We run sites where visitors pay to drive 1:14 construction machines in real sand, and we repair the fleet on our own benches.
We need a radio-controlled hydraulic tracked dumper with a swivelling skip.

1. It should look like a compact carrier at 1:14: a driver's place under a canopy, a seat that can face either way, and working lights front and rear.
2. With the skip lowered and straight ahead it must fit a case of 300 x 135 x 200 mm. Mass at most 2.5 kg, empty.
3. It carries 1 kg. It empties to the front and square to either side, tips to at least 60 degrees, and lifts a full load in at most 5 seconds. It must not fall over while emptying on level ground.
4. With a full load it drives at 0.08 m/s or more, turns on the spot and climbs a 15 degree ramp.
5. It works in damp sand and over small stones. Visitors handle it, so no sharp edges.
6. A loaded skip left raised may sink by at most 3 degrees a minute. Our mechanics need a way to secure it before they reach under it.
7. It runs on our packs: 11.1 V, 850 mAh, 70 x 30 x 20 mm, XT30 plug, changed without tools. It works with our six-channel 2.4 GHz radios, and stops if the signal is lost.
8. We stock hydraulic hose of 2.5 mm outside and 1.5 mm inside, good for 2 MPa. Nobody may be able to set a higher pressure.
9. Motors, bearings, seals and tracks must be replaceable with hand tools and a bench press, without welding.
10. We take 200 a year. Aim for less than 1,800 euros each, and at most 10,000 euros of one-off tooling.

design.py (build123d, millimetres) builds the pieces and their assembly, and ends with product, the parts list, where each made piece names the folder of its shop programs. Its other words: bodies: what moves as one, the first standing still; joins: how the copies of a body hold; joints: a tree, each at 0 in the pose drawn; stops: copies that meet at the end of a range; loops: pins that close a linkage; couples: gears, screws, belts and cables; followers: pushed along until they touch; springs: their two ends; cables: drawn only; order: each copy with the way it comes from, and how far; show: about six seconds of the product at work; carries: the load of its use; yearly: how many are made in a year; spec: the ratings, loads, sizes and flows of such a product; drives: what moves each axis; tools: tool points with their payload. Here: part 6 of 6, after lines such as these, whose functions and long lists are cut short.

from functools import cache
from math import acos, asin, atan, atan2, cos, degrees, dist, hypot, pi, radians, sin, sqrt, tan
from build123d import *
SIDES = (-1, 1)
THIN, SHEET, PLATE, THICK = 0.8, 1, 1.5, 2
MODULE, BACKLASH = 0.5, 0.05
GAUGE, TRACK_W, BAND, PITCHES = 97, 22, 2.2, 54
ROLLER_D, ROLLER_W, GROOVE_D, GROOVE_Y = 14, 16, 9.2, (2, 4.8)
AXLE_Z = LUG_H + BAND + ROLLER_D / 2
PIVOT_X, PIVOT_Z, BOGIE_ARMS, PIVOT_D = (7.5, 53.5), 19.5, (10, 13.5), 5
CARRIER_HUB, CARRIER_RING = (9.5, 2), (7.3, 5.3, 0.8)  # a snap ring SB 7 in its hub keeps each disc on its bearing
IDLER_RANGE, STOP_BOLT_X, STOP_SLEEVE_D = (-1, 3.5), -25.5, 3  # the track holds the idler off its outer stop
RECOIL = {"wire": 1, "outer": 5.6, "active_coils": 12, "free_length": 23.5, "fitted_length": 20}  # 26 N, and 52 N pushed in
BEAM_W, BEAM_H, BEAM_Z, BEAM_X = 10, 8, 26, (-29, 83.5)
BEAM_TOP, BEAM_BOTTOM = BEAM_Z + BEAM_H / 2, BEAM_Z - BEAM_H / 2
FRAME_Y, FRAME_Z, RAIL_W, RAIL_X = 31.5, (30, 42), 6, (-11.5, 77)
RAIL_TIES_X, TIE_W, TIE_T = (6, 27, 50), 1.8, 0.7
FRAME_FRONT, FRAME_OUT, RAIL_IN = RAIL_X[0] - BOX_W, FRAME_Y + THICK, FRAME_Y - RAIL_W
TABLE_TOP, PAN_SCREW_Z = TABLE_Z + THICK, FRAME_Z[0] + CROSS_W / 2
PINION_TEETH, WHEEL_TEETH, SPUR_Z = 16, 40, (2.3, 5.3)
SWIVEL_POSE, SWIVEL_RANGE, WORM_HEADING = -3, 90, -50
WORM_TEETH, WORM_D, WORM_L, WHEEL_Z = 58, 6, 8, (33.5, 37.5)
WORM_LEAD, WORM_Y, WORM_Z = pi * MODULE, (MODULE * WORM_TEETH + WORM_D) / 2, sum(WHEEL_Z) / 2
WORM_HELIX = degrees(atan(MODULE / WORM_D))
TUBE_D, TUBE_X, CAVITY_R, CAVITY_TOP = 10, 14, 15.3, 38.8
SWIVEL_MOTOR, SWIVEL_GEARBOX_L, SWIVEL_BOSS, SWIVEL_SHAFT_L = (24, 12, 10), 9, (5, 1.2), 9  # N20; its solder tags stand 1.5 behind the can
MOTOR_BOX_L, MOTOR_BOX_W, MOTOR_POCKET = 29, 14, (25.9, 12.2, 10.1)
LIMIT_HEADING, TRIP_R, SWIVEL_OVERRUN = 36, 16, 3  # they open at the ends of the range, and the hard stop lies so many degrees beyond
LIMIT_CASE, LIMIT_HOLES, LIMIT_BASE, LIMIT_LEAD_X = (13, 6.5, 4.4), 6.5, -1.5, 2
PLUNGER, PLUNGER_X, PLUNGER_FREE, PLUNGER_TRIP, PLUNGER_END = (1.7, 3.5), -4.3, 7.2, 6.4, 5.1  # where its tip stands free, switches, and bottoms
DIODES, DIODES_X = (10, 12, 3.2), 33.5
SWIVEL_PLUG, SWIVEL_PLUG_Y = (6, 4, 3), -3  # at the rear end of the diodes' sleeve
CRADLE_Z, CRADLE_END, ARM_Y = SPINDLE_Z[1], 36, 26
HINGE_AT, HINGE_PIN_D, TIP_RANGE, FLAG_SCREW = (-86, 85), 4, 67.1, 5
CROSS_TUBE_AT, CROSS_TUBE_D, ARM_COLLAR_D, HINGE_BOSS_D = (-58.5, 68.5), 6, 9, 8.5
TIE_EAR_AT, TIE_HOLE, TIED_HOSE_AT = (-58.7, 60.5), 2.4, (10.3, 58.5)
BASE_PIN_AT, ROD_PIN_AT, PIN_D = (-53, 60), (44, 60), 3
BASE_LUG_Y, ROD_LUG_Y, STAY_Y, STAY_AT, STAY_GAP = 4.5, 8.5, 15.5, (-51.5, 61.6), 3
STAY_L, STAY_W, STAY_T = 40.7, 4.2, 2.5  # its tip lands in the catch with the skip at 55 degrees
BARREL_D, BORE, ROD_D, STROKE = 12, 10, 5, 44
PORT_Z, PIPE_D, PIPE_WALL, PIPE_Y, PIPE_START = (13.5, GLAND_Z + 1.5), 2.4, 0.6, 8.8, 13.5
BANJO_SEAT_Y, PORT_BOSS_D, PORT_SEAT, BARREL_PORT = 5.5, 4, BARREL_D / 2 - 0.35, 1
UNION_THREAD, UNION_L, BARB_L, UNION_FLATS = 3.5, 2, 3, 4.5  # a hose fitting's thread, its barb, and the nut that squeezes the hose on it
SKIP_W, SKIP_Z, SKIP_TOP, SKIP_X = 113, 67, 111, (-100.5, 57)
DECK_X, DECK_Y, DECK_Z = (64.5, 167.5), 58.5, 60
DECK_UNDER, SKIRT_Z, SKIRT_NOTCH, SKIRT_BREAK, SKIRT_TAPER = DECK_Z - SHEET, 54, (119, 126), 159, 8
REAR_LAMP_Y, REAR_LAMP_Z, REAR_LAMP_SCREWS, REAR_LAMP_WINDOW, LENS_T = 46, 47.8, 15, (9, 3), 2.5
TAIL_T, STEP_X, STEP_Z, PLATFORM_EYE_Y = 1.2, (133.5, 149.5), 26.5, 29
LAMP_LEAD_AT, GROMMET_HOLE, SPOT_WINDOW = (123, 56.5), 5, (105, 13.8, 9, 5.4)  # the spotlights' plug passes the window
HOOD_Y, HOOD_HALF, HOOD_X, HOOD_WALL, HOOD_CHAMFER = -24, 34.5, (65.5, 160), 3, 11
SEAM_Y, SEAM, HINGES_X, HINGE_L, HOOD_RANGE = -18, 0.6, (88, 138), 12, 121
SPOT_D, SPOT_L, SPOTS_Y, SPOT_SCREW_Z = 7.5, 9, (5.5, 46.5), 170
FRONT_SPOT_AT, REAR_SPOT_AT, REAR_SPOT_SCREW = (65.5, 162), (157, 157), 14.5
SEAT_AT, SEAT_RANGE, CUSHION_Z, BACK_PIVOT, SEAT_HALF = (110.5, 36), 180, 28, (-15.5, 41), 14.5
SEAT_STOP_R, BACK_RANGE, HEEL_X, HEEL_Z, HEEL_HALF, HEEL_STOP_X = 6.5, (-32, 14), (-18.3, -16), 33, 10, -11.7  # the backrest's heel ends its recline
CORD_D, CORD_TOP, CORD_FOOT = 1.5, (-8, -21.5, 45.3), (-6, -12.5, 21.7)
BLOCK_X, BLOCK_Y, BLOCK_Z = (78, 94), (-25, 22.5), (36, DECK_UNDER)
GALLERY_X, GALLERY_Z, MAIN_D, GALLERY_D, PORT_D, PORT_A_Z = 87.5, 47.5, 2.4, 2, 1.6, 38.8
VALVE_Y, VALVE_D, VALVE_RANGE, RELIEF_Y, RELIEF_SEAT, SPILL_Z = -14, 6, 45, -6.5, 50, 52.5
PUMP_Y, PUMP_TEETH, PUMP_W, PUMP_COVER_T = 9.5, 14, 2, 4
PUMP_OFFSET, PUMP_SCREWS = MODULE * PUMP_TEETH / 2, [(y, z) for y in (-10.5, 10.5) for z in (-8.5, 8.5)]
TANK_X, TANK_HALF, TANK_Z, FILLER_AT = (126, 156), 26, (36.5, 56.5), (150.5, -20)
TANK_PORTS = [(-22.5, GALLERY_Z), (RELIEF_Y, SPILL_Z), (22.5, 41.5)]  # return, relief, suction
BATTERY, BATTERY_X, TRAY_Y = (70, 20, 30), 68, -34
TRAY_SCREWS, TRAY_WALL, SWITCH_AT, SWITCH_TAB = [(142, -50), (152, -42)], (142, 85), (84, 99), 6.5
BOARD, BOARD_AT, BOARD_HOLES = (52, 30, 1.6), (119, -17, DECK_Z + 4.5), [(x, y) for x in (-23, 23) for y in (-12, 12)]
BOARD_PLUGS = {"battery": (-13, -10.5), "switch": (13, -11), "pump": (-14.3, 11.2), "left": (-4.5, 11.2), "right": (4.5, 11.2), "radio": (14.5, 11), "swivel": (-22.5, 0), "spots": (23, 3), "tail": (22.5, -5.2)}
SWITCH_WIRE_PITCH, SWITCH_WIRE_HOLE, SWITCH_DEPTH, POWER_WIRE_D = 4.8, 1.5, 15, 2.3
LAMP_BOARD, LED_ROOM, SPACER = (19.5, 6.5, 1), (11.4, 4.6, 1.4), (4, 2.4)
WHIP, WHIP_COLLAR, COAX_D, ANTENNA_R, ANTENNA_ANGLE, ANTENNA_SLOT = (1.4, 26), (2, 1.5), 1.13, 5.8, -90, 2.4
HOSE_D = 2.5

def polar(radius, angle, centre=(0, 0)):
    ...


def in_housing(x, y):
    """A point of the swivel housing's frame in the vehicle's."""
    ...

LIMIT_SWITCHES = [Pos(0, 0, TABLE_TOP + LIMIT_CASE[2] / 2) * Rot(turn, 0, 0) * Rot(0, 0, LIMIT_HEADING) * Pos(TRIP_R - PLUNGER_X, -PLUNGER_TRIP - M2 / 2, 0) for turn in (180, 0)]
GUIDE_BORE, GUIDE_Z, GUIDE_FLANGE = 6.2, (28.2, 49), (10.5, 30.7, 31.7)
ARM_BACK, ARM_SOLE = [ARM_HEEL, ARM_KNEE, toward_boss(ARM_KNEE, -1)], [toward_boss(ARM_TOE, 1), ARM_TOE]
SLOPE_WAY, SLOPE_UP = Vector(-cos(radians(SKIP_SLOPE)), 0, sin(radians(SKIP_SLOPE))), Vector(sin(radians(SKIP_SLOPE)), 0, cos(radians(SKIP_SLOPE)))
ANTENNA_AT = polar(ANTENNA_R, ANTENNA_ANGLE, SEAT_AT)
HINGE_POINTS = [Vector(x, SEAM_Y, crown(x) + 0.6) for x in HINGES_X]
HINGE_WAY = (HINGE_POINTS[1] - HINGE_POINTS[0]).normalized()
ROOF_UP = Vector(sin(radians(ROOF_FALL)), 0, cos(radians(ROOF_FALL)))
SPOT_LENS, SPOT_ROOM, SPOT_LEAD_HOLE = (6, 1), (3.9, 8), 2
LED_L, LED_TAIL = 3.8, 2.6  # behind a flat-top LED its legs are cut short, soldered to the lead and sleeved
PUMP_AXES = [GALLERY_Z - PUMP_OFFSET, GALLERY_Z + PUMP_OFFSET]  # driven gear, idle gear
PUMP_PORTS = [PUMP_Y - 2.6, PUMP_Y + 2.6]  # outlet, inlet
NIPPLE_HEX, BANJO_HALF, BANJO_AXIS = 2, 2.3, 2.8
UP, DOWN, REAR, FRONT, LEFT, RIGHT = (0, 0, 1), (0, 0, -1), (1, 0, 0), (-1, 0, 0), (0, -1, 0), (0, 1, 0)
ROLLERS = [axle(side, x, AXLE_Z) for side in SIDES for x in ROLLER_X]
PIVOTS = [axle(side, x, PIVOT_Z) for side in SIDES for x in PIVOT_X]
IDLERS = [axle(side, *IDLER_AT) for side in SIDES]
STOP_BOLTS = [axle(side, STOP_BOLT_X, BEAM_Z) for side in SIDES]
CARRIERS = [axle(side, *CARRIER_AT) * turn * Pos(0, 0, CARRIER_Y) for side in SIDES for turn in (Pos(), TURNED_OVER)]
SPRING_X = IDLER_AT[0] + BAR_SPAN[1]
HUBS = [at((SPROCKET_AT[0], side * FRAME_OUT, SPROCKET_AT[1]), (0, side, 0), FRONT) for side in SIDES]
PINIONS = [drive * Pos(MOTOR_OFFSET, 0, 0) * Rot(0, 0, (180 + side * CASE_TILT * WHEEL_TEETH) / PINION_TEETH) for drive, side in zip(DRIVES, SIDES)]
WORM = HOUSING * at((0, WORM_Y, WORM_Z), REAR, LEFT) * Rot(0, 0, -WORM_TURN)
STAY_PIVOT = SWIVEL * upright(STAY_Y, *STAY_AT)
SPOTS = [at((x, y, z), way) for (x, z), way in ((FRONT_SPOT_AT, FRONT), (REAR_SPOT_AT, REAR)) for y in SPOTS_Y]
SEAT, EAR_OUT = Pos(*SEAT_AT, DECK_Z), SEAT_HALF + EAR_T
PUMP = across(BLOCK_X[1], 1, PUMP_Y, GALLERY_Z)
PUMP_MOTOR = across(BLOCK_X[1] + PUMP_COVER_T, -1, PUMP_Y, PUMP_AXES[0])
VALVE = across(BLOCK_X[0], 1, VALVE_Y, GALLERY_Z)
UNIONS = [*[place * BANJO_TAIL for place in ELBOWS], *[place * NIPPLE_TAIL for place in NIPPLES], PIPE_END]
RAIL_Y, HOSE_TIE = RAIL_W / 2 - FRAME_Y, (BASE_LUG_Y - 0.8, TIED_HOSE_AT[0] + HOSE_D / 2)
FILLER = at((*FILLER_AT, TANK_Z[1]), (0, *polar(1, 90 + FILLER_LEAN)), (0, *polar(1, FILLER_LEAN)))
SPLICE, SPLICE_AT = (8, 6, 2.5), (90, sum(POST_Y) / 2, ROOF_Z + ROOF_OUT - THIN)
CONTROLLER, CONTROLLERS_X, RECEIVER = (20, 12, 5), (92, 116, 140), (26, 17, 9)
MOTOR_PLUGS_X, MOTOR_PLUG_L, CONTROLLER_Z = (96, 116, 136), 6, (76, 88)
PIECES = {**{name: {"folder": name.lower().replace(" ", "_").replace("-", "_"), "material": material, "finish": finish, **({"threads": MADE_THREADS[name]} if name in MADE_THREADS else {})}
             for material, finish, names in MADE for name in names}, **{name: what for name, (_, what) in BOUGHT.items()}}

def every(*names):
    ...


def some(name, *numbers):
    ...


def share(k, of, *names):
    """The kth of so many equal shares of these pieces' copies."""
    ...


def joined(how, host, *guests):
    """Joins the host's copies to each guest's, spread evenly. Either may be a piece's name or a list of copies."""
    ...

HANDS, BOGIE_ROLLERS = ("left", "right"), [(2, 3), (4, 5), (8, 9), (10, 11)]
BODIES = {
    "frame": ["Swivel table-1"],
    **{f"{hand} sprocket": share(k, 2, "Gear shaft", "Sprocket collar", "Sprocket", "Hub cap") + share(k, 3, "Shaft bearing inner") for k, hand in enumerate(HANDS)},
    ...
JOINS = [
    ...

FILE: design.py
    *joined("glue", "Hood lid", "Side panel", "Latch"), *joined("glue", "Spot housing", "Spot lens", "Spot LED", "Spot grommet"), *joined("glue", "Pedestal", "Cushion", ["Stop pin-3"]),
    *joined("glue", "Hood shell", "Speed controller"), *joined("glue", "Hood front", "Receiver"), *joined("glue", "Roof", "Lead splice"), *joined("glue", "Swivel table", "Limit diodes"),  # double-sided tape that peels off
    *joined("glue", "Deck", "Antenna"),  # epoxy, in the hole and round the collar
    *joined("tie", "Battery strap", "Battery", "Battery tray"),  # closed by hook and loop
    *joined("tie", "Rail tie", ["Rail-1"]), *joined("tie", "Hose tie", "Base lug"),
]


def swung(x, y, z):
    return [*polar(hypot(x, y), degrees(atan2(y, x)) + SWIVEL_POSE), z]


def joint(name, on, place, axis=RIGHT, **more):
    """A hinge that moves the body of its name."""
    return {"name": name, "type": "hinge", "on": on, "moves": name, "at": list(place.position if isinstance(place, Location) else place), "axis": list(axis), **more}


def bogie_swing(arm):
    """Degrees until the roller on this arm meets the beam."""
    reach = hypot(arm, PIVOT_Z - AXLE_Z)
    return degrees(acos((PIVOT_Z + ROLLER_D / 2 - BEAM_BOTTOM) / reach) - acos((PIVOT_Z - AXLE_Z) / reach))


SHORT_SWING, LONG_SWING = map(bogie_swing, BOGIE_ARMS)
BOGIE_RANGES = [[-LONG_SWING, SHORT_SWING], [-SHORT_SWING, LONG_SWING]] * 2
SWIVEL_ENDS, ACROSS_SKIP = [side * (SWIVEL_RANGE + SWIVEL_OVERRUN) - SWIVEL_POSE for side in SIDES], swung(*LEFT)
BASE_PIN, ROD_PIN = [swung(x, 0, z) for x, z in (BASE_PIN_AT, ROD_PIN_AT)]
STAY_SWING = degrees(atan2(CROSS_TUBE_AT[1] - STAY_AT[1], CROSS_TUBE_AT[0] - STAY_AT[0]) - asin((CROSS_TUBE_D + STAY_W) / 2 / dist(CROSS_TUBE_AT, STAY_AT)))
ROLLER_HOSTS = {roller: f"bogie {k + 1}" for k, rollers in enumerate(BOGIE_ROLLERS) for roller in rollers}

JOINTS = [
    *[joint(f"{hand} sprocket", "frame", place, LEFT) for hand, place in zip(HANDS, HUBS)], *[joint(f"{hand} pinion", "frame", place, LEFT) for hand, place in zip(HANDS, PINIONS)],
    *[joint(f"{hand} tensioner", "frame", place, REAR, type="slide", range=list(IDLER_RANGE)) for hand, place in zip(HANDS, STOP_BOLTS)],
    *[joint(f"{hand} idler", f"{hand} tensioner", place, LEFT) for hand, place in zip(HANDS, IDLERS)],
    *[joint(f"bogie {k + 1}", "frame", place, range=BOGIE_RANGES[k], holds_by="load", lifted=True) for k, place in enumerate(PIVOTS)],
    *[joint(f"roller {k}", ROLLER_HOSTS.get(k, "frame"), place, LEFT) for k, place in enumerate(ROLLERS, 1)],
    *[joint(f"carrier {k}", "frame", place, LEFT) for k, place in enumerate(CARRIERS, 1)],
    joint("swivel", "frame", (0, 0, CRADLE_Z), UP, moves="cradle", range=SWIVEL_ENDS),
    joint("worm", "frame", WORM, WORM.z_axis.direction),
    *[joint(f"{hand} limit", "frame", place * Pos(PLUNGER_X, PLUNGER_FREE, 0), -place.y_axis.direction, type="slide", range=[0, PLUNGER_FREE - PLUNGER_END]) for hand, place in zip(HANDS, LIMIT_SWITCHES)],
    joint("tip", "cradle", swung(HINGE_AT[0], 0, HINGE_AT[1]), ACROSS_SKIP, moves="skip", range=[0, TIP_RANGE]),
    joint("barrel", "cradle", BASE_PIN, ACROSS_SKIP, range=[0, 73.3]),
    joint("rod", "barrel", BASE_PIN, swung(*REAR), type="slide", range=[0, STROKE]),
    joint("stay", "cradle", STAY_PIVOT, ACROSS_SKIP, range=[0, STAY_SWING], after={"rod": STROKE}, holds_by="hand"),
    joint("hood", "frame", HINGE_POINTS[0], -HINGE_WAY, range=[0, HOOD_RANGE], holds_by=["Fixed hinge leaf-1", "Lid hinge leaf-1"]),
    joint("seat", "frame", SEAT, UP, range=[0, SEAT_RANGE], holds_by=["Wave washer-1", "Seat pivot-1"]),
    joint("backrest", "seat", SEAT * Pos(BACK_PIVOT[0], 0, BACK_PIVOT[1]), range=list(BACK_RANGE), holds_by=["Backrest washer-1", "Cushion-1"]),
    joint("valve", "frame", VALVE, FRONT, range=[-VALVE_RANGE, VALVE_RANGE]),  # plus feeds port A and lifts
    joint("pump", "frame", PUMP_MOTOR, FRONT),
    joint("idle gear", "frame", PUMP * Pos(0, PUMP_OFFSET, 0), FRONT),
]

STOPS = [
    *[{"joint": f"{hand} tensioner", "at": end, "between": [f"Idler bar-{k}", f"Stop sleeve-{k}"]} for k, hand in enumerate(HANDS, 1) for end in IDLER_RANGE],
    *[{"joint": f"bogie {k + 1}", "at": end, "between": [f"Roller-{roller}", f"Beam-{k // 2 + 1}"]} for k, rollers in enumerate(BOGIE_ROLLERS) for end, roller in zip(BOGIE_RANGES[k], rollers[::-1])],
    *[{"joint": "swivel", "at": end, "between": [f"Stop pin-{k}", "Stop block-1"]} for k, end in zip((2, 1), SWIVEL_ENDS)],
    {"joint": "rod", "at": 0, "between": ["Piston-1", "Cylinder base-1"]}, {"joint": "rod", "at": STROKE, "between": ["Piston-1", "Gland-1"]},
    {"joint": "stay", "at": 0, "between": ["Stay-1", "Cradle side-2"]}, {"joint": "stay", "at": STAY_SWING, "between": ["Stay-1", "Cross tube-1"]},
    {"joint": "hood", "at": 0, "between": ["Hood lid-1", "Deck-1"]}, {"joint": "hood", "at": HOOD_RANGE, "between": ["Hood lid-1", "Inner hoop-1"]},
    *[{"joint": "seat", "at": end, "between": ["Stop pin-3", "Deck-1"]} for end in (0, SEAT_RANGE)],
    *[{"joint": "backrest", "at": end, "between": ["Backrest-1", "Cushion-1"]} for end in BACK_RANGE],
]


def run_by_track(k, body, wheel):
    return {"follows": body, "drive": f"{HANDS[k]} sprocket", "between": [wheel, f"Sprocket-{k + 1}"], "belt": f"Track-{k + 1}"}


COUPLES = [
    *[{"follows": f"{hand} pinion", "drive": f"{hand} sprocket", "ratio": -WHEEL_TEETH / PINION_TEETH, "between": [f"Pinion-{k}", f"Gear shaft-{k}"]} for k, hand in enumerate(HANDS, 1)],
    *[run_by_track(k, f"{hand} idler", f"Idler-{k + 1}") for k, hand in enumerate(HANDS)],
    *[run_by_track(k // 6, f"roller {k + 1}", f"Roller-{k + 1}") for k in range(12)], *[run_by_track(k // 2, f"carrier {k + 1}", f"Carrier disc-{k + 1}") for k in range(4)],
    {"follows": "worm", "drive": "swivel", "ratio": WORM_TEETH, "between": ["Worm-1", "Worm wheel-1"]},
    {"follows": "idle gear", "drive": "pump", "ratio": -1, "between": ["Idle gear-1", "Pump gear-1"]},
]

# The cylinder tips the skip: 1.5 MPa work, 2 MPa open the relief valve, and its line passes 25 mm from the hinge at the start
PISTON_AREA = pi * BORE ** 2 / 4
DRIVEN = [
    *[{"joint": f"{hand} sprocket", "by": [f"Travel motor-{k}", f"Travel motor shaft-{k}"], "rated": 0.33, "peak": 0.6, "speed": 370} for k, hand in enumerate(HANDS, 1)],
    {"joint": "swivel", "by": ["Swivel motor-1", "Swivel motor shaft-1"], "rated": 0.4, "peak": 0.8, "speed": 29},
    {"joint": "rod", "by": ["Barrel-1", "Piston-1"], "rated": round(1.5 * PISTON_AREA), "peak": round(2 * PISTON_AREA), "speed": 11},
    {"joint": "valve", "by": ["Servo-1", "Servo output-1"], "rated": 0.1, "peak": 0.2, "speed": 500},
    {"joint": "pump", "by": ["Pump motor-1", "Pump motor bell-1"], "rated": 0.016, "peak": 0.03, "speed": 10000},
]


# ---------------------------------------------------------------- Order of assembly

def put(what, way=UP, *further, **more):
    """A step: the copies of a piece, or those listed, come from this way; with further moves, along that path."""
    copies = [what] if what[0] == "@" else every(what) if isinstance(what, str) else what
    return {"put": copies, **({"path": [list(move) for move in (way, *further)]} if further else {"from": list(way), "travel": 300}), **more}


def wound(*copies):
    return {"put": list(copies), "in_place": "wound"}


def one_by_one(what, way=UP, *further):
    return [put([copy], way, *further) for copy in (every(what) if isinstance(what, str) else what)]


def from_the_sides(name, ways=(LEFT, RIGHT)):
    return [put(share(k, 2, name), way) for k, way in enumerate(ways)]


def group(name, steps, *way, **more):
    """What is built aside, and then put in."""
    return [{"group": name, "steps": steps}, put("@" + name, *way, **more)]


def bearing(kind, number, way):
    return put([f"{kind} bearing inner-{number}", f"{kind} bearing outer-{number}"], way)


def times(way, length):
    return [c * length for c in way]


FAR_DOWN, FAR_UP = times(DOWN, 200), times(UP, 200)


def wheel_steps(wheel, sleeve, number, out):
    return [put([wheel]), bearing("Wheel", 2 * number, times(out, -1)), put([sleeve], out), bearing("Wheel", 2 * number - 1, out)]


def bolt_and_nut(bolt, nut, out):
    return [put([bolt], out), put([f"Axle nut-{nut}"], times(out, -4), FAR_DOWN)]


def running_gear(k, out):
    inward, steps = times(out, -1), []
    for bogie in (2 * k, 2 * k + 1):
        steps += [put([f"Pivot sleeve-{bogie + 1}"], out), put(share(bogie, 4, "Bogie cheek"), DOWN), *bolt_and_nut(f"Axle bolt-{13 + bogie}", 13 + bogie, out)]
    for n in range(6 * k + 1, 6 * k + 7):
        steps += [*group(f"roller set {n}", wheel_steps(f"Roller-{n}", f"Axle sleeve-{n}", n, out), DOWN), *bolt_and_nut(f"Axle bolt-{n}", n, out)]
    n = k + 1
    steps += [put([f"Spring seat-{n}"], FRONT), put([f"Recoil spring-{n}"], FRONT),
              *group(f"tensioner {n}", [put([f"Idler bar-{n}"]), put(share(k, 2, "Idler fork")), *group(f"idler set {n}", wheel_steps(f"Idler-{n}", f"Idler sleeve-{n}", 12 + n, out), FRONT),
                                        *bolt_and_nut(f"Short bolt-{n}", 16 + n, out)], FRONT),
              put([f"Stop sleeve-{n}"], out), put([f"Short bolt-{n + 2}"], out), put([f"Axle nut-{18 + n}"], times(out, -4), times(FRONT, 200)), put([f"Carrier axle-{n}"], out)]
    for disc, way in zip((2 * n - 1, 2 * n), (out, inward)):
        steps += group(f"carrier set {disc}", [put([f"Carrier disc-{disc}"]), bearing("Wheel", 28 + disc, times(way, -1)), put([f"Carrier ring-{disc}"], times(way, -1))],
                       times(way, 3.5 + CARRIER_HUB[1]), FAR_UP)
    return steps


def travel_drive(k, out):
    n, inward = k + 1, times(out, -1)
    return [*group(f"drive {n}", [put([f"Gear cover-{n}"]), put(share(k, 2, "Travel motor", "Travel motor shaft"), inward), put(share(k, 2, "Motor screw"), out), put([f"Pinion-{n}"], out),
                                  *group(f"shaft set {n}", [put([f"Gear shaft-{n}"]), bearing("Shaft", 2 * n - 1, inward), bearing("Shaft", 2 * n, out)], out), put([f"Gear case-{n}"], out)], out),
            put(share(k, 2, "Case screw"), out), put([f"Sprocket collar-{n}"], out), put([f"Sprocket-{n}"], out), put([f"Hub cap-{n}"], out)]


def front_outrigger(k):
    return group(f"front outrigger {k + 1}", [put([f"Front outrigger-{2 * k + 1}"]), *one_by_one(share(k, 2, "Front strap", "Outrigger sole"), FRONT), put([f"Front outrigger-{2 * k + 2}"], FRONT)], FRONT)


def rear_outrigger(k, out):
    return group(f"rear outrigger {k + 1}", [put([f"Rear outrigger-{2 * k + 1}"]), put([f"Rear strap-{k + 1}"], REAR), put([f"Rear outrigger-{2 * k + 2}"], REAR)], out)


def track_steps(k):
    moulded = [put(share(k, 2, "Track tape")), {"put": [f"Track-{k + 1}"], "in_place": "poured"}]
    return [{"group": f"track {k + 1}", "steps": moulded}, wound(f"@track {k + 1}")]


FRAME_STEPS = [
    put("Swivel table"), put(every("Left doubler", "Right doubler"), DOWN), *from_the_sides("Rail"), put("Cross member", DOWN), *front_outrigger(0), *front_outrigger(1), put("Outrigger rib", DOWN),
    put("Front plate", FRONT), put("Coupling plate", FRONT), put("Lifting eye"), *from_the_sides("Side plate"), put("Platform lug"), *rear_outrigger(0, LEFT), *rear_outrigger(1, RIGHT),
    put(every("Left under plate", "Right under plate")), put("Guard lug", DOWN), *from_the_sides("Beam"), *from_the_sides("Anchor tube"), put("Beam rib"), put("Pivot ear", DOWN),
    *from_the_sides("Pivot boss"), put("Roller bracket", DOWN), put("Beam guard"), put("Beam end"), put("Carrier post"), put("Grommet"),
]
SEAT_STEPS = [
    put("Pedestal"), put(["Seat insert-1", "Stop pin-3"], DOWN), put("Cushion"), put("Backrest"), *from_the_sides("Backrest sleeve"), *from_the_sides("Backrest washer"), *from_the_sides("Seat screw"),
    put("Armrest", RIGHT), put("Armrest screw", RIGHT), put("Console", LEFT), put("Console screw", LEFT),
]
HOOD_STEPS = [
    put("Hood shell"), *[put(share(k, 2, "Fixed hinge leaf", "Lid hinge leaf"), LEFT) for k in range(2)], put(every("Speed controller", "Motor plug"), LEFT), put("Hood lid", LEFT), put(every("Side panel", "Latch"), LEFT),
    put("Hood front", FRONT), put("Plate screw", FRONT), put("Receiver", REAR),
]


def hose_nuts(*numbers):
    return [put([f"Hose nut-{k}"], -UNIONS[k - 1].z_axis.direction) for k in numbers]


POWER_PACK_STEPS = [
    put("Pump block"), put(every("Pump bush", "Gear pin", "Cover dowel", "Pump seal"), REAR), put("Idle gear", REAR),
    *group("pump head", [put(every("Pump motor", "Pump motor bell")), *group("pump cover set", [put("Pump cover"), put("Shaft seal", REAR)], FRONT), put("Pump key", RIGHT), put("Pump gear", FRONT)], REAR),
    put("Pump screw", REAR), *group("valve set", [put("Valve rotor"), put("Valve seal", REAR)], FRONT), *one_by_one(every("Rear valve seal", "Rotor washer", "Rotor screw"), REAR),
    put(["Nipple-1"], FRONT), put(["Nipple-2"], REAR), put("Servo spacer", FRONT), put(every("Servo", "Servo output"), FRONT),
    put("Servo screw", FRONT), put("Valve screw"), put(["Banjo-1"], LEFT), put(["Banjo-2"], RIGHT), put(["Banjo-3", "Relief ball-1"]), put("Relief spring"),
    *group("knob set", [put("Relief knob"), put("Knob seal", DOWN)]), *hose_nuts(1, 2, 3, 5, 6),
]
FILLER_WAY = FILLER.z_axis.direction
TANK_STEPS = [put("Tank shell"), put("Tank stub", FRONT), put(every("Filler neck", "Tank hanger")), *from_the_sides("Tank end")]


def spot_steps(k, bracket, way):
    return group(f"spot {k}", [put([f"Spot housing-{k}"]), put([bracket]), put([f"Spot grommet-{k}"], way), put([f"Spot LED-{k}"], way), put([f"Spot lens-{k}"], way)], times(DOWN, 12), times(way, 200))


CANOPY_STEPS = [
    put("Inner hoop"), put(every("Front screen", "Rear screen", "Roof bar"), RIGHT), put("Outer hoop", RIGHT), put("Roof"), put("Grab handle", RIGHT), put("Lead splice", DOWN),
    *[step for k, gussets in enumerate(((1,), (2,), (3,), (4, 5)), 1) for step in group(f"foot {k}", [put([f"Canopy foot-{k}"]), put(some("Gusset", *gussets))], DOWN)],
    put("Document box", times(REAR, 20), times(RIGHT, 200)), put("Document screw", FRONT),
    *[step for k, bracket in enumerate(every("Front spot bracket", "Rear spot bracket"), 1) for step in spot_steps(k, bracket, FRONT if k < 3 else REAR)],
    put(some("Spot screw", 1, 2), FRONT), put(some("Spot screw", 3, 4), ROOF_UP),
]
BODY_STEPS = [
    put("Deck"), put(every("Deck boss") + some("Middle weld nut", 3, 4)), put(some("Small weld nut", *range(1, 9)) + some("Middle weld nut", 1, 2), DOWN), put("Left skirt", DOWN), put("Right skirt", DOWN),
    *group("tail", [put("Rear panel"), put("Large weld nut"), put(some("Small weld nut", 9, 10), FRONT)], DOWN), put("Front strip", DOWN), put("Platform eye", FRONT), put("Step", DOWN), put(every("Tread strip", "Rear tread")),
    put("Lamp lens", times(FRONT, 13), FAR_DOWN), put("Lamp board", times(FRONT, 10), FAR_DOWN), put("Lamp screw", REAR), put("Lamp nut", times(FRONT, 9), FAR_DOWN),
    put("Pedal"), *one_by_one("Pedal screw", times(UP, 4.2), times(RIGHT, 200)), put("Grille bracket"), put("Bracket screw"),
    put("Battery tray"), put("Tray screw"), put("Main switch", RIGHT), put("Switch nut", LEFT), put("Control board"), put("Board screw"),
    put("Battery", LEFT), wound("Battery strap-1"), *group("tank", TANK_STEPS, -FILLER_WAY), put("Tank screw", DOWN), put("Filler cap", FILLER_WAY),
    *group("hood set", HOOD_STEPS), put("Shell screw", DOWN), put("Grille mesh", REAR), put("Grille", REAR), put("Grille screw", REAR),
    *group("seat set", SEAT_STEPS), put("Wave washer", DOWN), put("Seat pivot", DOWN), put("Antenna", DOWN), *group("canopy", CANOPY_STEPS), put("Foot screw", travel=80),
    *group("power pack", POWER_PACK_STEPS, DOWN), put("Block screw", DOWN),
]
GUARD_STEPS = [put("Guard hoop"), put(every("Upper guard bar", "Lower guard bar", "Guard wing"), REAR), put(every("Guard tab", "Guard foot"), FRONT)]
WORM_WAY = list(WORM.z_axis.direction)
# Each of the spindle's bearings is pressed on by its inner ring, with the spindle's flange on the anvil
SWIVEL_STEPS = [
    put("Swivel housing"), *group("spindle set", [put("Spindle"), bearing("Spindle", 2, DOWN)]), bearing("Spindle", 1, DOWN),
    *group("worm set", [put("Worm"), bearing("Shaft", 5, times(WORM_WAY, -1)), bearing("Shaft", 6, WORM_WAY)], WORM_WAY),
    put("Snap ring", WORM_WAY), put(every("Swivel motor", "Swivel motor shaft"), WORM_WAY),
    *group("wheel set", [put("Worm wheel"), put(some("Stop pin", 1, 2), DOWN)], DOWN, lead=pi * MODULE * WORM_TEETH / tan(radians(WORM_HELIX)), at=[0, 0, WORM_Z]), put("Wheel screw", DOWN),
    put("Hose guide", DOWN), *group("cover set", [put("Swivel cover"), put("Stop block"), *one_by_one("Stop screw", DOWN)], DOWN),
]
SKIP_SIDES, SKIP_REAR = (swung(*LEFT), swung(*RIGHT)), swung(*REAR)
YOKE_STEPS = [
    put("Cross tube"), *one_by_one(["Base lug-1", *some("Cradle arm", 2, 1), "Arm collar-1", "Hinge boss-1"], SKIP_SIDES[0]),
    *one_by_one(["Base lug-2", *every("Inner stay lug", "Outer stay lug"), *some("Cradle arm", 3, 4), "Arm collar-2", "Hinge boss-2"], SKIP_SIDES[1]),
]


def square_to(line):
    """The way out from a strip of the cradle that lies to the left of this line in the side view."""
    x, z, _ = (Vector(line[1]) - Vector(line[0])).normalized()
    return swung(z, 0, -x)


CRADLE_STEPS = [
    put("Cradle base"), put(some("Middle weld nut", 7, 8), DOWN), *group("yoke", YOKE_STEPS), put(every("Outer wall", "Inner wall")), put("Skip rest"), put("Cradle side"), put("Rest ramp"),
    put("Arm sole", square_to(ARM_SOLE)), put("Arm back", square_to(ARM_BACK[1:])), put("Trip screw"),
    *group("stay set", [put("Stay"), put("Stay handle", SKIP_SIDES[1]), put("Stay sleeve", SKIP_SIDES[1])]), put("Stay screw", swung(0, 6.5, 0), FAR_UP),
]
CYLINDER_STEPS = [
    put("Barrel"), put("Cylinder base", swung(*FRONT)), put("Port boss", SKIP_SIDES[0]), put("Feed pipe", swung(*FRONT)), put("Pipe end", swung(*FRONT)), put(["Banjo-4"], SKIP_SIDES[1]), *hose_nuts(4, 7),
    *group("rod set", [put("Rod"), put("Piston", swung(*FRONT)), put("Piston seal", swung(*FRONT))], SKIP_REAR),
    *group("gland set", [put("Gland"), put("Rod seal", SKIP_REAR), put("Gland seal", swung(*FRONT))], SKIP_REAR), put("Rod eye", SKIP_REAR),
]
SKIP_STEPS = [
    put("Skip floor"), put("Skip lip", swung(*SLOPE_WAY)), put("Skip panel"),
    *[step for name in ("Bottom bevel", "Slope bevel", "Top bevel", "Skip frame") for step in from_the_sides(name, SKIP_SIDES)], put("Skip rear wall", SKIP_REAR),
    put("Rail cap", swung(*FRONT)), put("Skip rim"),
    put(every("Inner keel", "Outer keel"), swung(*-(SLOPE_UP + UP).normalized())), put("Rod lug", DOWN), *one_by_one(every("Cross rib", "Centre rib", "Stay catch"), swung(*-SLOPE_UP)),
]
ORDER = [
    *FRAME_STEPS, *running_gear(0, LEFT), *running_gear(1, RIGHT), *travel_drive(0, LEFT), *travel_drive(1, RIGHT), *one_by_one("Anti-tip post"), put("Post screw", DOWN),
    *group("body", BODY_STEPS), put("Front screw", FRONT), *group("pan", [put("Belly pan"), put(some("Middle weld nut", 5, 6), UP)], DOWN),
    put("Pan screw", FRONT, travel=70), put("Under screw", DOWN), *group("guard", GUARD_STEPS, REAR), put(every("Guard screw", "Tab screw"), REAR),
    *group("swivel unit", SWIVEL_STEPS, DOWN), put("Cover screw", DOWN), put("Motor box", DOWN), put("Box screw"),
    *[put(share(k, 2, "Limit switch", "Limit plunger")) for k in range(2)], put("Limit screw"), put(every("Limit diodes", "Swivel plug")),
    *group("cradle set", CRADLE_STEPS), put("Cradle screw"), *group("cylinder", CYLINDER_STEPS, times(SKIP_REAR, 1.6), FAR_UP),
    put("Base pin", swung(0, -15, 0), FAR_DOWN), put(["Pin clip-1"], DOWN), *group("skip set", SKIP_STEPS),
    *[step for k in (1, 2) for step in group(f"hinge pin {k}", [put([f"Hinge pin-{k}"]), put([f"Pin flag-{k}"], SKIP_SIDES[k - 1])], SKIP_SIDES[k - 1])], *from_the_sides("Flag screw", SKIP_SIDES),
    put(["Rod spacer-1"], swung(0, 0, -8), swung(0, -200, 0)), put(["Rod spacer-2"], swung(0, 0, -8), swung(0, 200, 0)), put("Rod pin", SKIP_SIDES[0]), put(["Pin clip-2"], swung(0, 0, -7), swung(0, 200, 0)),
    *[wound(tie) for tie in every("Rail tie", "Hose tie")],
    *[step for k in range(2) for step in track_steps(k)],  # each endless track is rolled on with its idler pushed in
]

# ---------------------------------------------------------------- Hoses and leads where the body hides them

PLUG = {name: (BOARD_AT[0] + x, BOARD_AT[1] + y, BOARD_AT[2] + BOARD[2]) for name, (x, y) in BOARD_PLUGS.items()}
CONTROLLER_Y = HOOD_Y + HOOD_HALF - HOOD_WALL - CONTROLLER[2] / 2
MOTOR_PLUGS = [(x, CONTROLLER_Y, CONTROLLER_Z[0] - MOTOR_PLUG_L, UP) for x in MOTOR_PLUGS_X]
RECEIVER_X, LAMP_PADS_X = HOOD_X[0] + RECEIVER[2], DECK_X[1] - TAIL_T - LENS_T - LAMP_BOARD[2]


def run(d, finish, *stations):
    """A hose or lead through (x, y, z) or (x, y, z, way); a body's name among them holds for what follows."""
    body, route = "frame", []
    for station in stations:
        if isinstance(station, str):
            body = station
        else:
            turn = swung if body in ("cradle", "barrel") else lambda *p: p
            route.append((body, Vector(turn(*station[:3])), Vector(turn(*station[3])) if len(station) > 3 else None))
    return {"d": d, "finish": finish, "through": [[body, list(point), list((way or (after[1] - point).normalized() + (point - before[1]).normalized()).normalized())]
                                                  for before, (body, point, way), after in zip(route[:1] + route, route, route[1:] + route[-1:])]}


def hose(*stations):
    return run(HOSE_D, "black rubber", *stations)


def lead(d, *stations):
    return run(d, "black plastic", *stations)


def to_controller(name, x):
    return lead(2, (*PLUG[name], UP), (x, CONTROLLER_Y - CONTROLLER[2] / 2, 82, RIGHT))


def tail_lead(side, x):
    return lead(1, (LAMP_PADS_X, side * REAR_LAMP_Y, REAR_LAMP_Z, FRONT), (134, side * 44, 52, FRONT), *[(LAMP_LEAD_AT[0], side * y, LAMP_LEAD_AT[1], (0, -side, 0)) for y in (FRAME_OUT + 2, FRAME_Y - 2)],
                (116, side * 24, 55.5, FRONT), (x, side * 18, 56.5, (0, -side, 0)), (x, 2.5 + side * 3.5, 56.5, (0, -side, 0)), (x, 2.5, DECK_Z, UP), (x + 6, 1, 71, REAR),
                (135, -10, 74), (*PLUG["tail"], DOWN))


def barb_tip(k, way):
    """Where a hose leaves the kth union, which stands on the frame."""
    return *(UNIONS[k] * Pos(0, 0, -UNION_L - BARB_L)).position, way


def under_rail(y):
    return [(x, RAIL_Y + y, FRAME_Z[0] - HOSE_D / 2, FRONT) for x in RAIL_TIES_X[::-1]]


def to_cylinder(side, y, shoulder):
    """Up the spindle, and in a flat loop to a union of the cylinder: it stays above the lifting eyes and the tracks, and slides in its tie as the cylinder swings."""
    x, z = BASE_PIN_AT
    loop = [(-1.2, 1.8, 50.2), (-7.3, 4.4, 53.8), (-17, 7.5, 53.2), (-28, 10.5, 52), (-42, 18.5, 51.7), (-57, 23.3, 51, FRONT), (-65.5, 16.8, 54.7), (TIE_EAR_AT[0], *TIED_HOSE_AT, REAR)]
    return [(0.3, side * 1.4, GUIDE_Z[0], UP), "cradle", (0.3, side * 1.4, 40, UP), (0, side * 1.4, 46, UP), *[(u, side * v, *rest) for u, v, *rest in loop],
            "barrel", (x + shoulder - UNION_L - BARB_L, side * y, z, REAR)]


# Polyurethane hose 2.5 x 1.5; it is drawn to the tip of each barb, over which it runs on, simplified. The tank's stubs carry no pressure, and need no nuts.
HOSES = [
    hose(barb_tip(1, REAR), (TANK_X[0] - 5.5, *TANK_PORTS[2], REAR)),  # suction
    hose(barb_tip(0, REAR), (TANK_X[0] - 5.5, *TANK_PORTS[0], REAR)),  # return
    hose(barb_tip(5, REAR), (TANK_X[0] - 5.5, *TANK_PORTS[1], REAR)),  # spill
    hose(barb_tip(4, FRONT), (64.5, -17.5, 35.5), (60.5, -25, 28.3), *under_rail(-1.3), (-4.5, -23, 25), (-5.5, -11, 20), (-2.5, -2, 20.5), *to_cylinder(1, BANJO_SEAT_Y + BANJO_AXIS, PORT_Z[0] - BANJO_HALF)),  # lifts
    hose(barb_tip(2, FRONT), (73.5, -19.5, 61.3), (72.5, -27.5, 54), (67, -26.5, 46.5), (61.5, -23.5, 39), (57, -23.6, 30.2), *under_rail(1.3), (-1.5, -21, 25.2), (-1, -9.5, 21.2, RIGHT),
         *to_cylinder(-1, PIPE_Y, PIPE_START)),  # lowers
]
SPOT_BACKS = [(place * Pos(0, 0, -SPOT_LENS[1] - LED_L - LED_TAIL)).position for place in SPOTS]
SPLICE_Z = SPLICE_AT[2] - SPLICE[2] / 2


def into_splice(end, side, way):
    return SPLICE_AT[0] + end * SPLICE[0] / 2, SPLICE_AT[1] + side * 1.2, SPLICE_Z, way


def into_diodes(end, y, way):
    return DIODES_X + end * DIODES[0] / 2, y, TABLE_TOP + DIODES[2] / 2, way


LEADS = [
    *[run(POWER_WIRE_D, finish, (103 + x, TRAY_Y - 10, DECK_Z + SHEET + BATTERY[2], UP), (105 + x, -35.5, 98.5, RIGHT), (PLUG["battery"][0] + x, PLUG["battery"][1], 88, DOWN),
          (PLUG["battery"][0] + x, *PLUG["battery"][1:], DOWN)) for x, finish in ((-2.5, "black plastic"), (2.5, "red plastic"))],
    *[run(POWER_WIRE_D, "red plastic", (SWITCH_AT[0] - x, TRAY_Y + SHEET + SWITCH_DEPTH, SWITCH_AT[1], RIGHT), (94, -8.5 + x, SWITCH_AT[1], REAR), (120 + x / 2, -17 + x, 96), (PLUG["switch"][0] + x, PLUG["switch"][1], 80, DOWN),
          (PLUG["switch"][0] + x, *PLUG["switch"][1:], DOWN)) for x in (-SWITCH_WIRE_PITCH / 2, SWITCH_WIRE_PITCH / 2)],
    *[to_controller(name, x) for name, x in zip(("pump", "left", "right"), CONTROLLERS_X)],
    lead(1.5, (100.8, PUMP_Y - 4, PUMP_AXES[0] + 6.9, (0, -0.4, 1)), (102, 3.5, DECK_Z, UP), MOTOR_PLUGS[0]),
    *[lead(1.5, (99, side * 5, 29.6, REAR), (x - 6, 1 + side * 3.5, 29.6, REAR), (x, 1 + side * 3.5, 38, UP), (x - 0.5, 2 + side * 2.5, 52), (x - 1, 2.7 + side * 2, DECK_Z, UP), plug)
      for side, x, plug in ((-1, 116.5, MOTOR_PLUGS[1]), (1, 116.5, MOTOR_PLUGS[2]))],
    lead(1.2, *[(*in_housing(TUBE_X + x, WORM_Y), WORM_Z, (*in_housing(1, 0), 0)) for x in (SWIVEL_MOTOR[0] + SWIVEL_BOSS[1], MOTOR_BOX_L)], (47.5, -22.5, 37.5, (1, 0.5, 0.6)), (50, -16, 41.5),
         (49.8, -8.3, 43.7, RIGHT), (DIODES_X + DIODES[0] / 2 + SWIVEL_PLUG[0], SWIVEL_PLUG_Y, TABLE_TOP + DIODES[2] / 2, FRONT)),
    *[lead(1.2, (*(place * Pos(LIMIT_LEAD_X, LIMIT_BASE, 0)).position, -place.y_axis.direction), into_diodes(-1, side * 3.5, REAR)) for place, side in zip(LIMIT_SWITCHES, SIDES)],
    lead(1.2, into_diodes(1, 3, REAR), (46, -1, 46), (49.5, -9, 47), (50.3, -18, 47), (55.5, -22.5, 47),
         (64.5, -22.8, 51), (67, -26, 54.5), (69.5, -29, 58.5, UP), (76, -27, 70), (90, -19, 75), (*PLUG["swivel"], DOWN)),
    lead(1.2, (69.5, -8, GALLERY_Z + 6, UP), (71, -7, DECK_Z, UP), (71, -8, 73.5, UP)),  # servo
    lead(1.5, (RECEIVER_X, -20, 84, REAR), (120, -16, 86, REAR), (*PLUG["radio"], DOWN)),
    *[lead(1, (RECEIVER_X, -4 - 3 * k, 88, REAR), (x - 8, -3 - 2 * k, 93, REAR), (x, CONTROLLER_Y, CONTROLLER_Z[1], DOWN)) for k, x in enumerate(CONTROLLERS_X)],
    lead(COAX_D, (RECEIVER_X, -3, 77, REAR), (86, -1, 73.5), (99, 0.2, 67.5), (104, 0.4, DECK_Z, DOWN), (104, 6, 54.4, RIGHT), (104.5, 14, 54), (ANTENNA_AT[0], ANTENNA_AT[1] - 5, 52.5, RIGHT),
         (*ANTENNA_AT, DECK_UNDER - WHIP_COLLAR[1], UP)),  # antenna
    tail_lead(-1, 108), tail_lead(1, 110.5),
    # Each spotlight has a lead of its own to the splice; their feed runs down behind the inner front post, and along the foot of the hood
    *[lead(1, (*back, REAR), (75.5, y, FRONT_SPOT_AT[1], REAR), (79.5, y - side * 3, 168), (80.5, SPLICE_AT[1] + side * 7, 175), into_splice(-1, side, REAR)) for back, y, side in zip(SPOT_BACKS, SPOTS_Y, SIDES)],
    *[lead(1, (*back, FRONT), (147, y, REAR_SPOT_AT[1], FRONT), (142, y, 164, UP), (136, y, 175.5, FRONT), (112, y, 175.3, FRONT), into_splice(1, side, FRONT)) for back, y, side in zip(SPOT_BACKS[2:], SPOTS_Y, SIDES)],
    lead(1, (SPLICE_AT[0], SPLICE_AT[1] - SPLICE[1] / 2, SPLICE_Z, LEFT), (84, 6, 176.5), (73.5, -0.5, 169), (71.7, -2, 155, DOWN), (71.7, -2, 126, DOWN), (71.8, 6, 113.5), (72.5, 11.8, 100, DOWN), (72.5, 11.5, 68, DOWN), (79, 11.5, 60.7, REAR),
         (98, 12, 60.9, REAR), (*SPOT_WINDOW[:2], 59.5, (0.5, 0, -1)), (105.5, 9, 56.5, LEFT), (105.5, 4, DECK_Z, UP), (109, -1.5, 78), (132, -12, 80), (*PLUG["spots"], DOWN)),
]
# The console's cord is scale detail: it is glued into two holes, and carries no current
CORD = run(CORD_D, "black rubber", "seat", *[(*(SEAT * Pos(point)).position, way) for point, way in (
    (Vector(CORD_TOP) + (2, 0, 0), FRONT), (CORD_TOP, FRONT), ((-14.5, -22, 36), DOWN), ((-9, -21, 24.5), (0.5, 0.5, -0.7)), (CORD_FOOT, RIGHT), (Vector(CORD_FOOT) + (0, 2, 0), RIGHT))])


product = {
    "name": "Radio-controlled hydraulic tracked dumper, 1:14",
    "yearly": 200,
    "pieces": PIECES,
    "bodies": BODIES,
    "joins": JOINS,
    "joints": JOINTS,
    "stops": STOPS,
    "loops": [{"between": ["rod", "skip"], "at": ROD_PIN, "axis": ACROSS_SKIP}],
    "couples": COUPLES,
    "followers": [{"joint": f"{hand} limit", "between": [f"Limit plunger-{k}", f"Trip screw-{k}"], "toward": -1} for k, hand in enumerate(HANDS, 1)],
    "springs": [{"copy": f"Recoil spring-{k + 1}", "from": [f"{hand} tensioner", [SPRING_X, side * GAUGE / 2, BEAM_Z]], "to": ["frame", [SPRING_X + RECOIL["fitted_length"], side * GAUGE / 2, BEAM_Z]]}
                for k, (hand, side) in enumerate(zip(HANDS, SIDES))],
    "drives": DRIVEN,
    "tools": [{"on": "Skip floor-1", "at": swung(-5, 0, SKIP_Z + 15), "payload_kg": 1}],
    "carries": [{"on": ["Skip floor-1"], "newtons": 10}],

    # 11.1 V, 5.8 A rated and 9.3 A with every drive at its peak: battery, XT30 plug, 10 A fuse, 10 A main switch (it cuts every drive), control board; wires of 0.8 mm2.
    #   Each speed controller has a resettable fuse and a plug of its own, so that a jammed motor is cut off while the radio and the valve keep their supply:
    #     the travel motors (1.5 A, 2.7 A at peak) 1.5 A fuses and 3 A plugs, the pump's motor (2 A, 3.1 A at peak) a 2 A fuse and an XT30 plug.
    #   Three 2-core leads feed the controllers; 3-core leads with keyed plugs go on to the motors, which are sensorless.
    #   The board's DRV8871 bridge drives the swivel motor, and holds it to 0.3 A if the skip is blocked.
    #     A limit switch lies in each of the motor's two wires (COM to the motor, NC to the board), and opens at its end of the range. A diode across COM and NC
    #     lets the motor run back; a second one, from NO to the motor's other terminal, brakes it. The four diodes share one sleeve, and the motor's lead plugs into its end.
    #   The board's light switch feeds two strings of two spotlights, and the two lamp boards of five LEDs each (0.05 A in all).
    # 5 V, 1 A, from the board's step-down converter: processor, receiver, and through the receiver the valve's servo (0.6 A).
    #   A coaxial lead runs from the receiver's U.FL socket, under the deck, to the antenna in the seat's pedestal.
    #   Receiver channels: 1 and 2 tracks, 3 swivel, 4 valve, 5 pump (mixed from 4), 6 lights. Without a signal the motors stop and the valve centres.
    # The worm holds the swivel. The closed valve holds the skip, which sinks by under 2 degrees a minute with its load; for work under it there is the stay. There is no brake, encoder or fan.
    "cables": [*HOSES, *LEADS, CORD],
    "order": ORDER,
    "show": [{"light": True, "seconds": 0.3}, {"move": {"left sprocket": 360, "right sprocket": 360}, "seconds": 1.5}, {"move": {"swivel": 75}, "seconds": 1.2},
             {"move": {"valve": VALVE_RANGE, "pump": 1440, "rod": STROKE}, "seconds": 1.5}, {"move": {"valve": -VALVE_RANGE, "pump": 2880, "rod": 0}, "seconds": 1}, {"move": {"valve": 0, "swivel": 0}, "seconds": 1}],
    "spec": {"size": [272, 126, 180], "grams": 2100, "volts": 11.1, "loads": [{"in": "Barrel-1", "bar": 20}],
             "flows": [{"of": "oil", "bar": 15, "in": [GALLERY_X, PUMP_PORTS[0], GALLERY_Z], "out": [BLOCK_X[0] - 5, VALVE_Y, PORT_A_Z], "open": {"valve": VALVE_RANGE}, "shut": {"valve": 0}, "bore": 0.8}]},
}
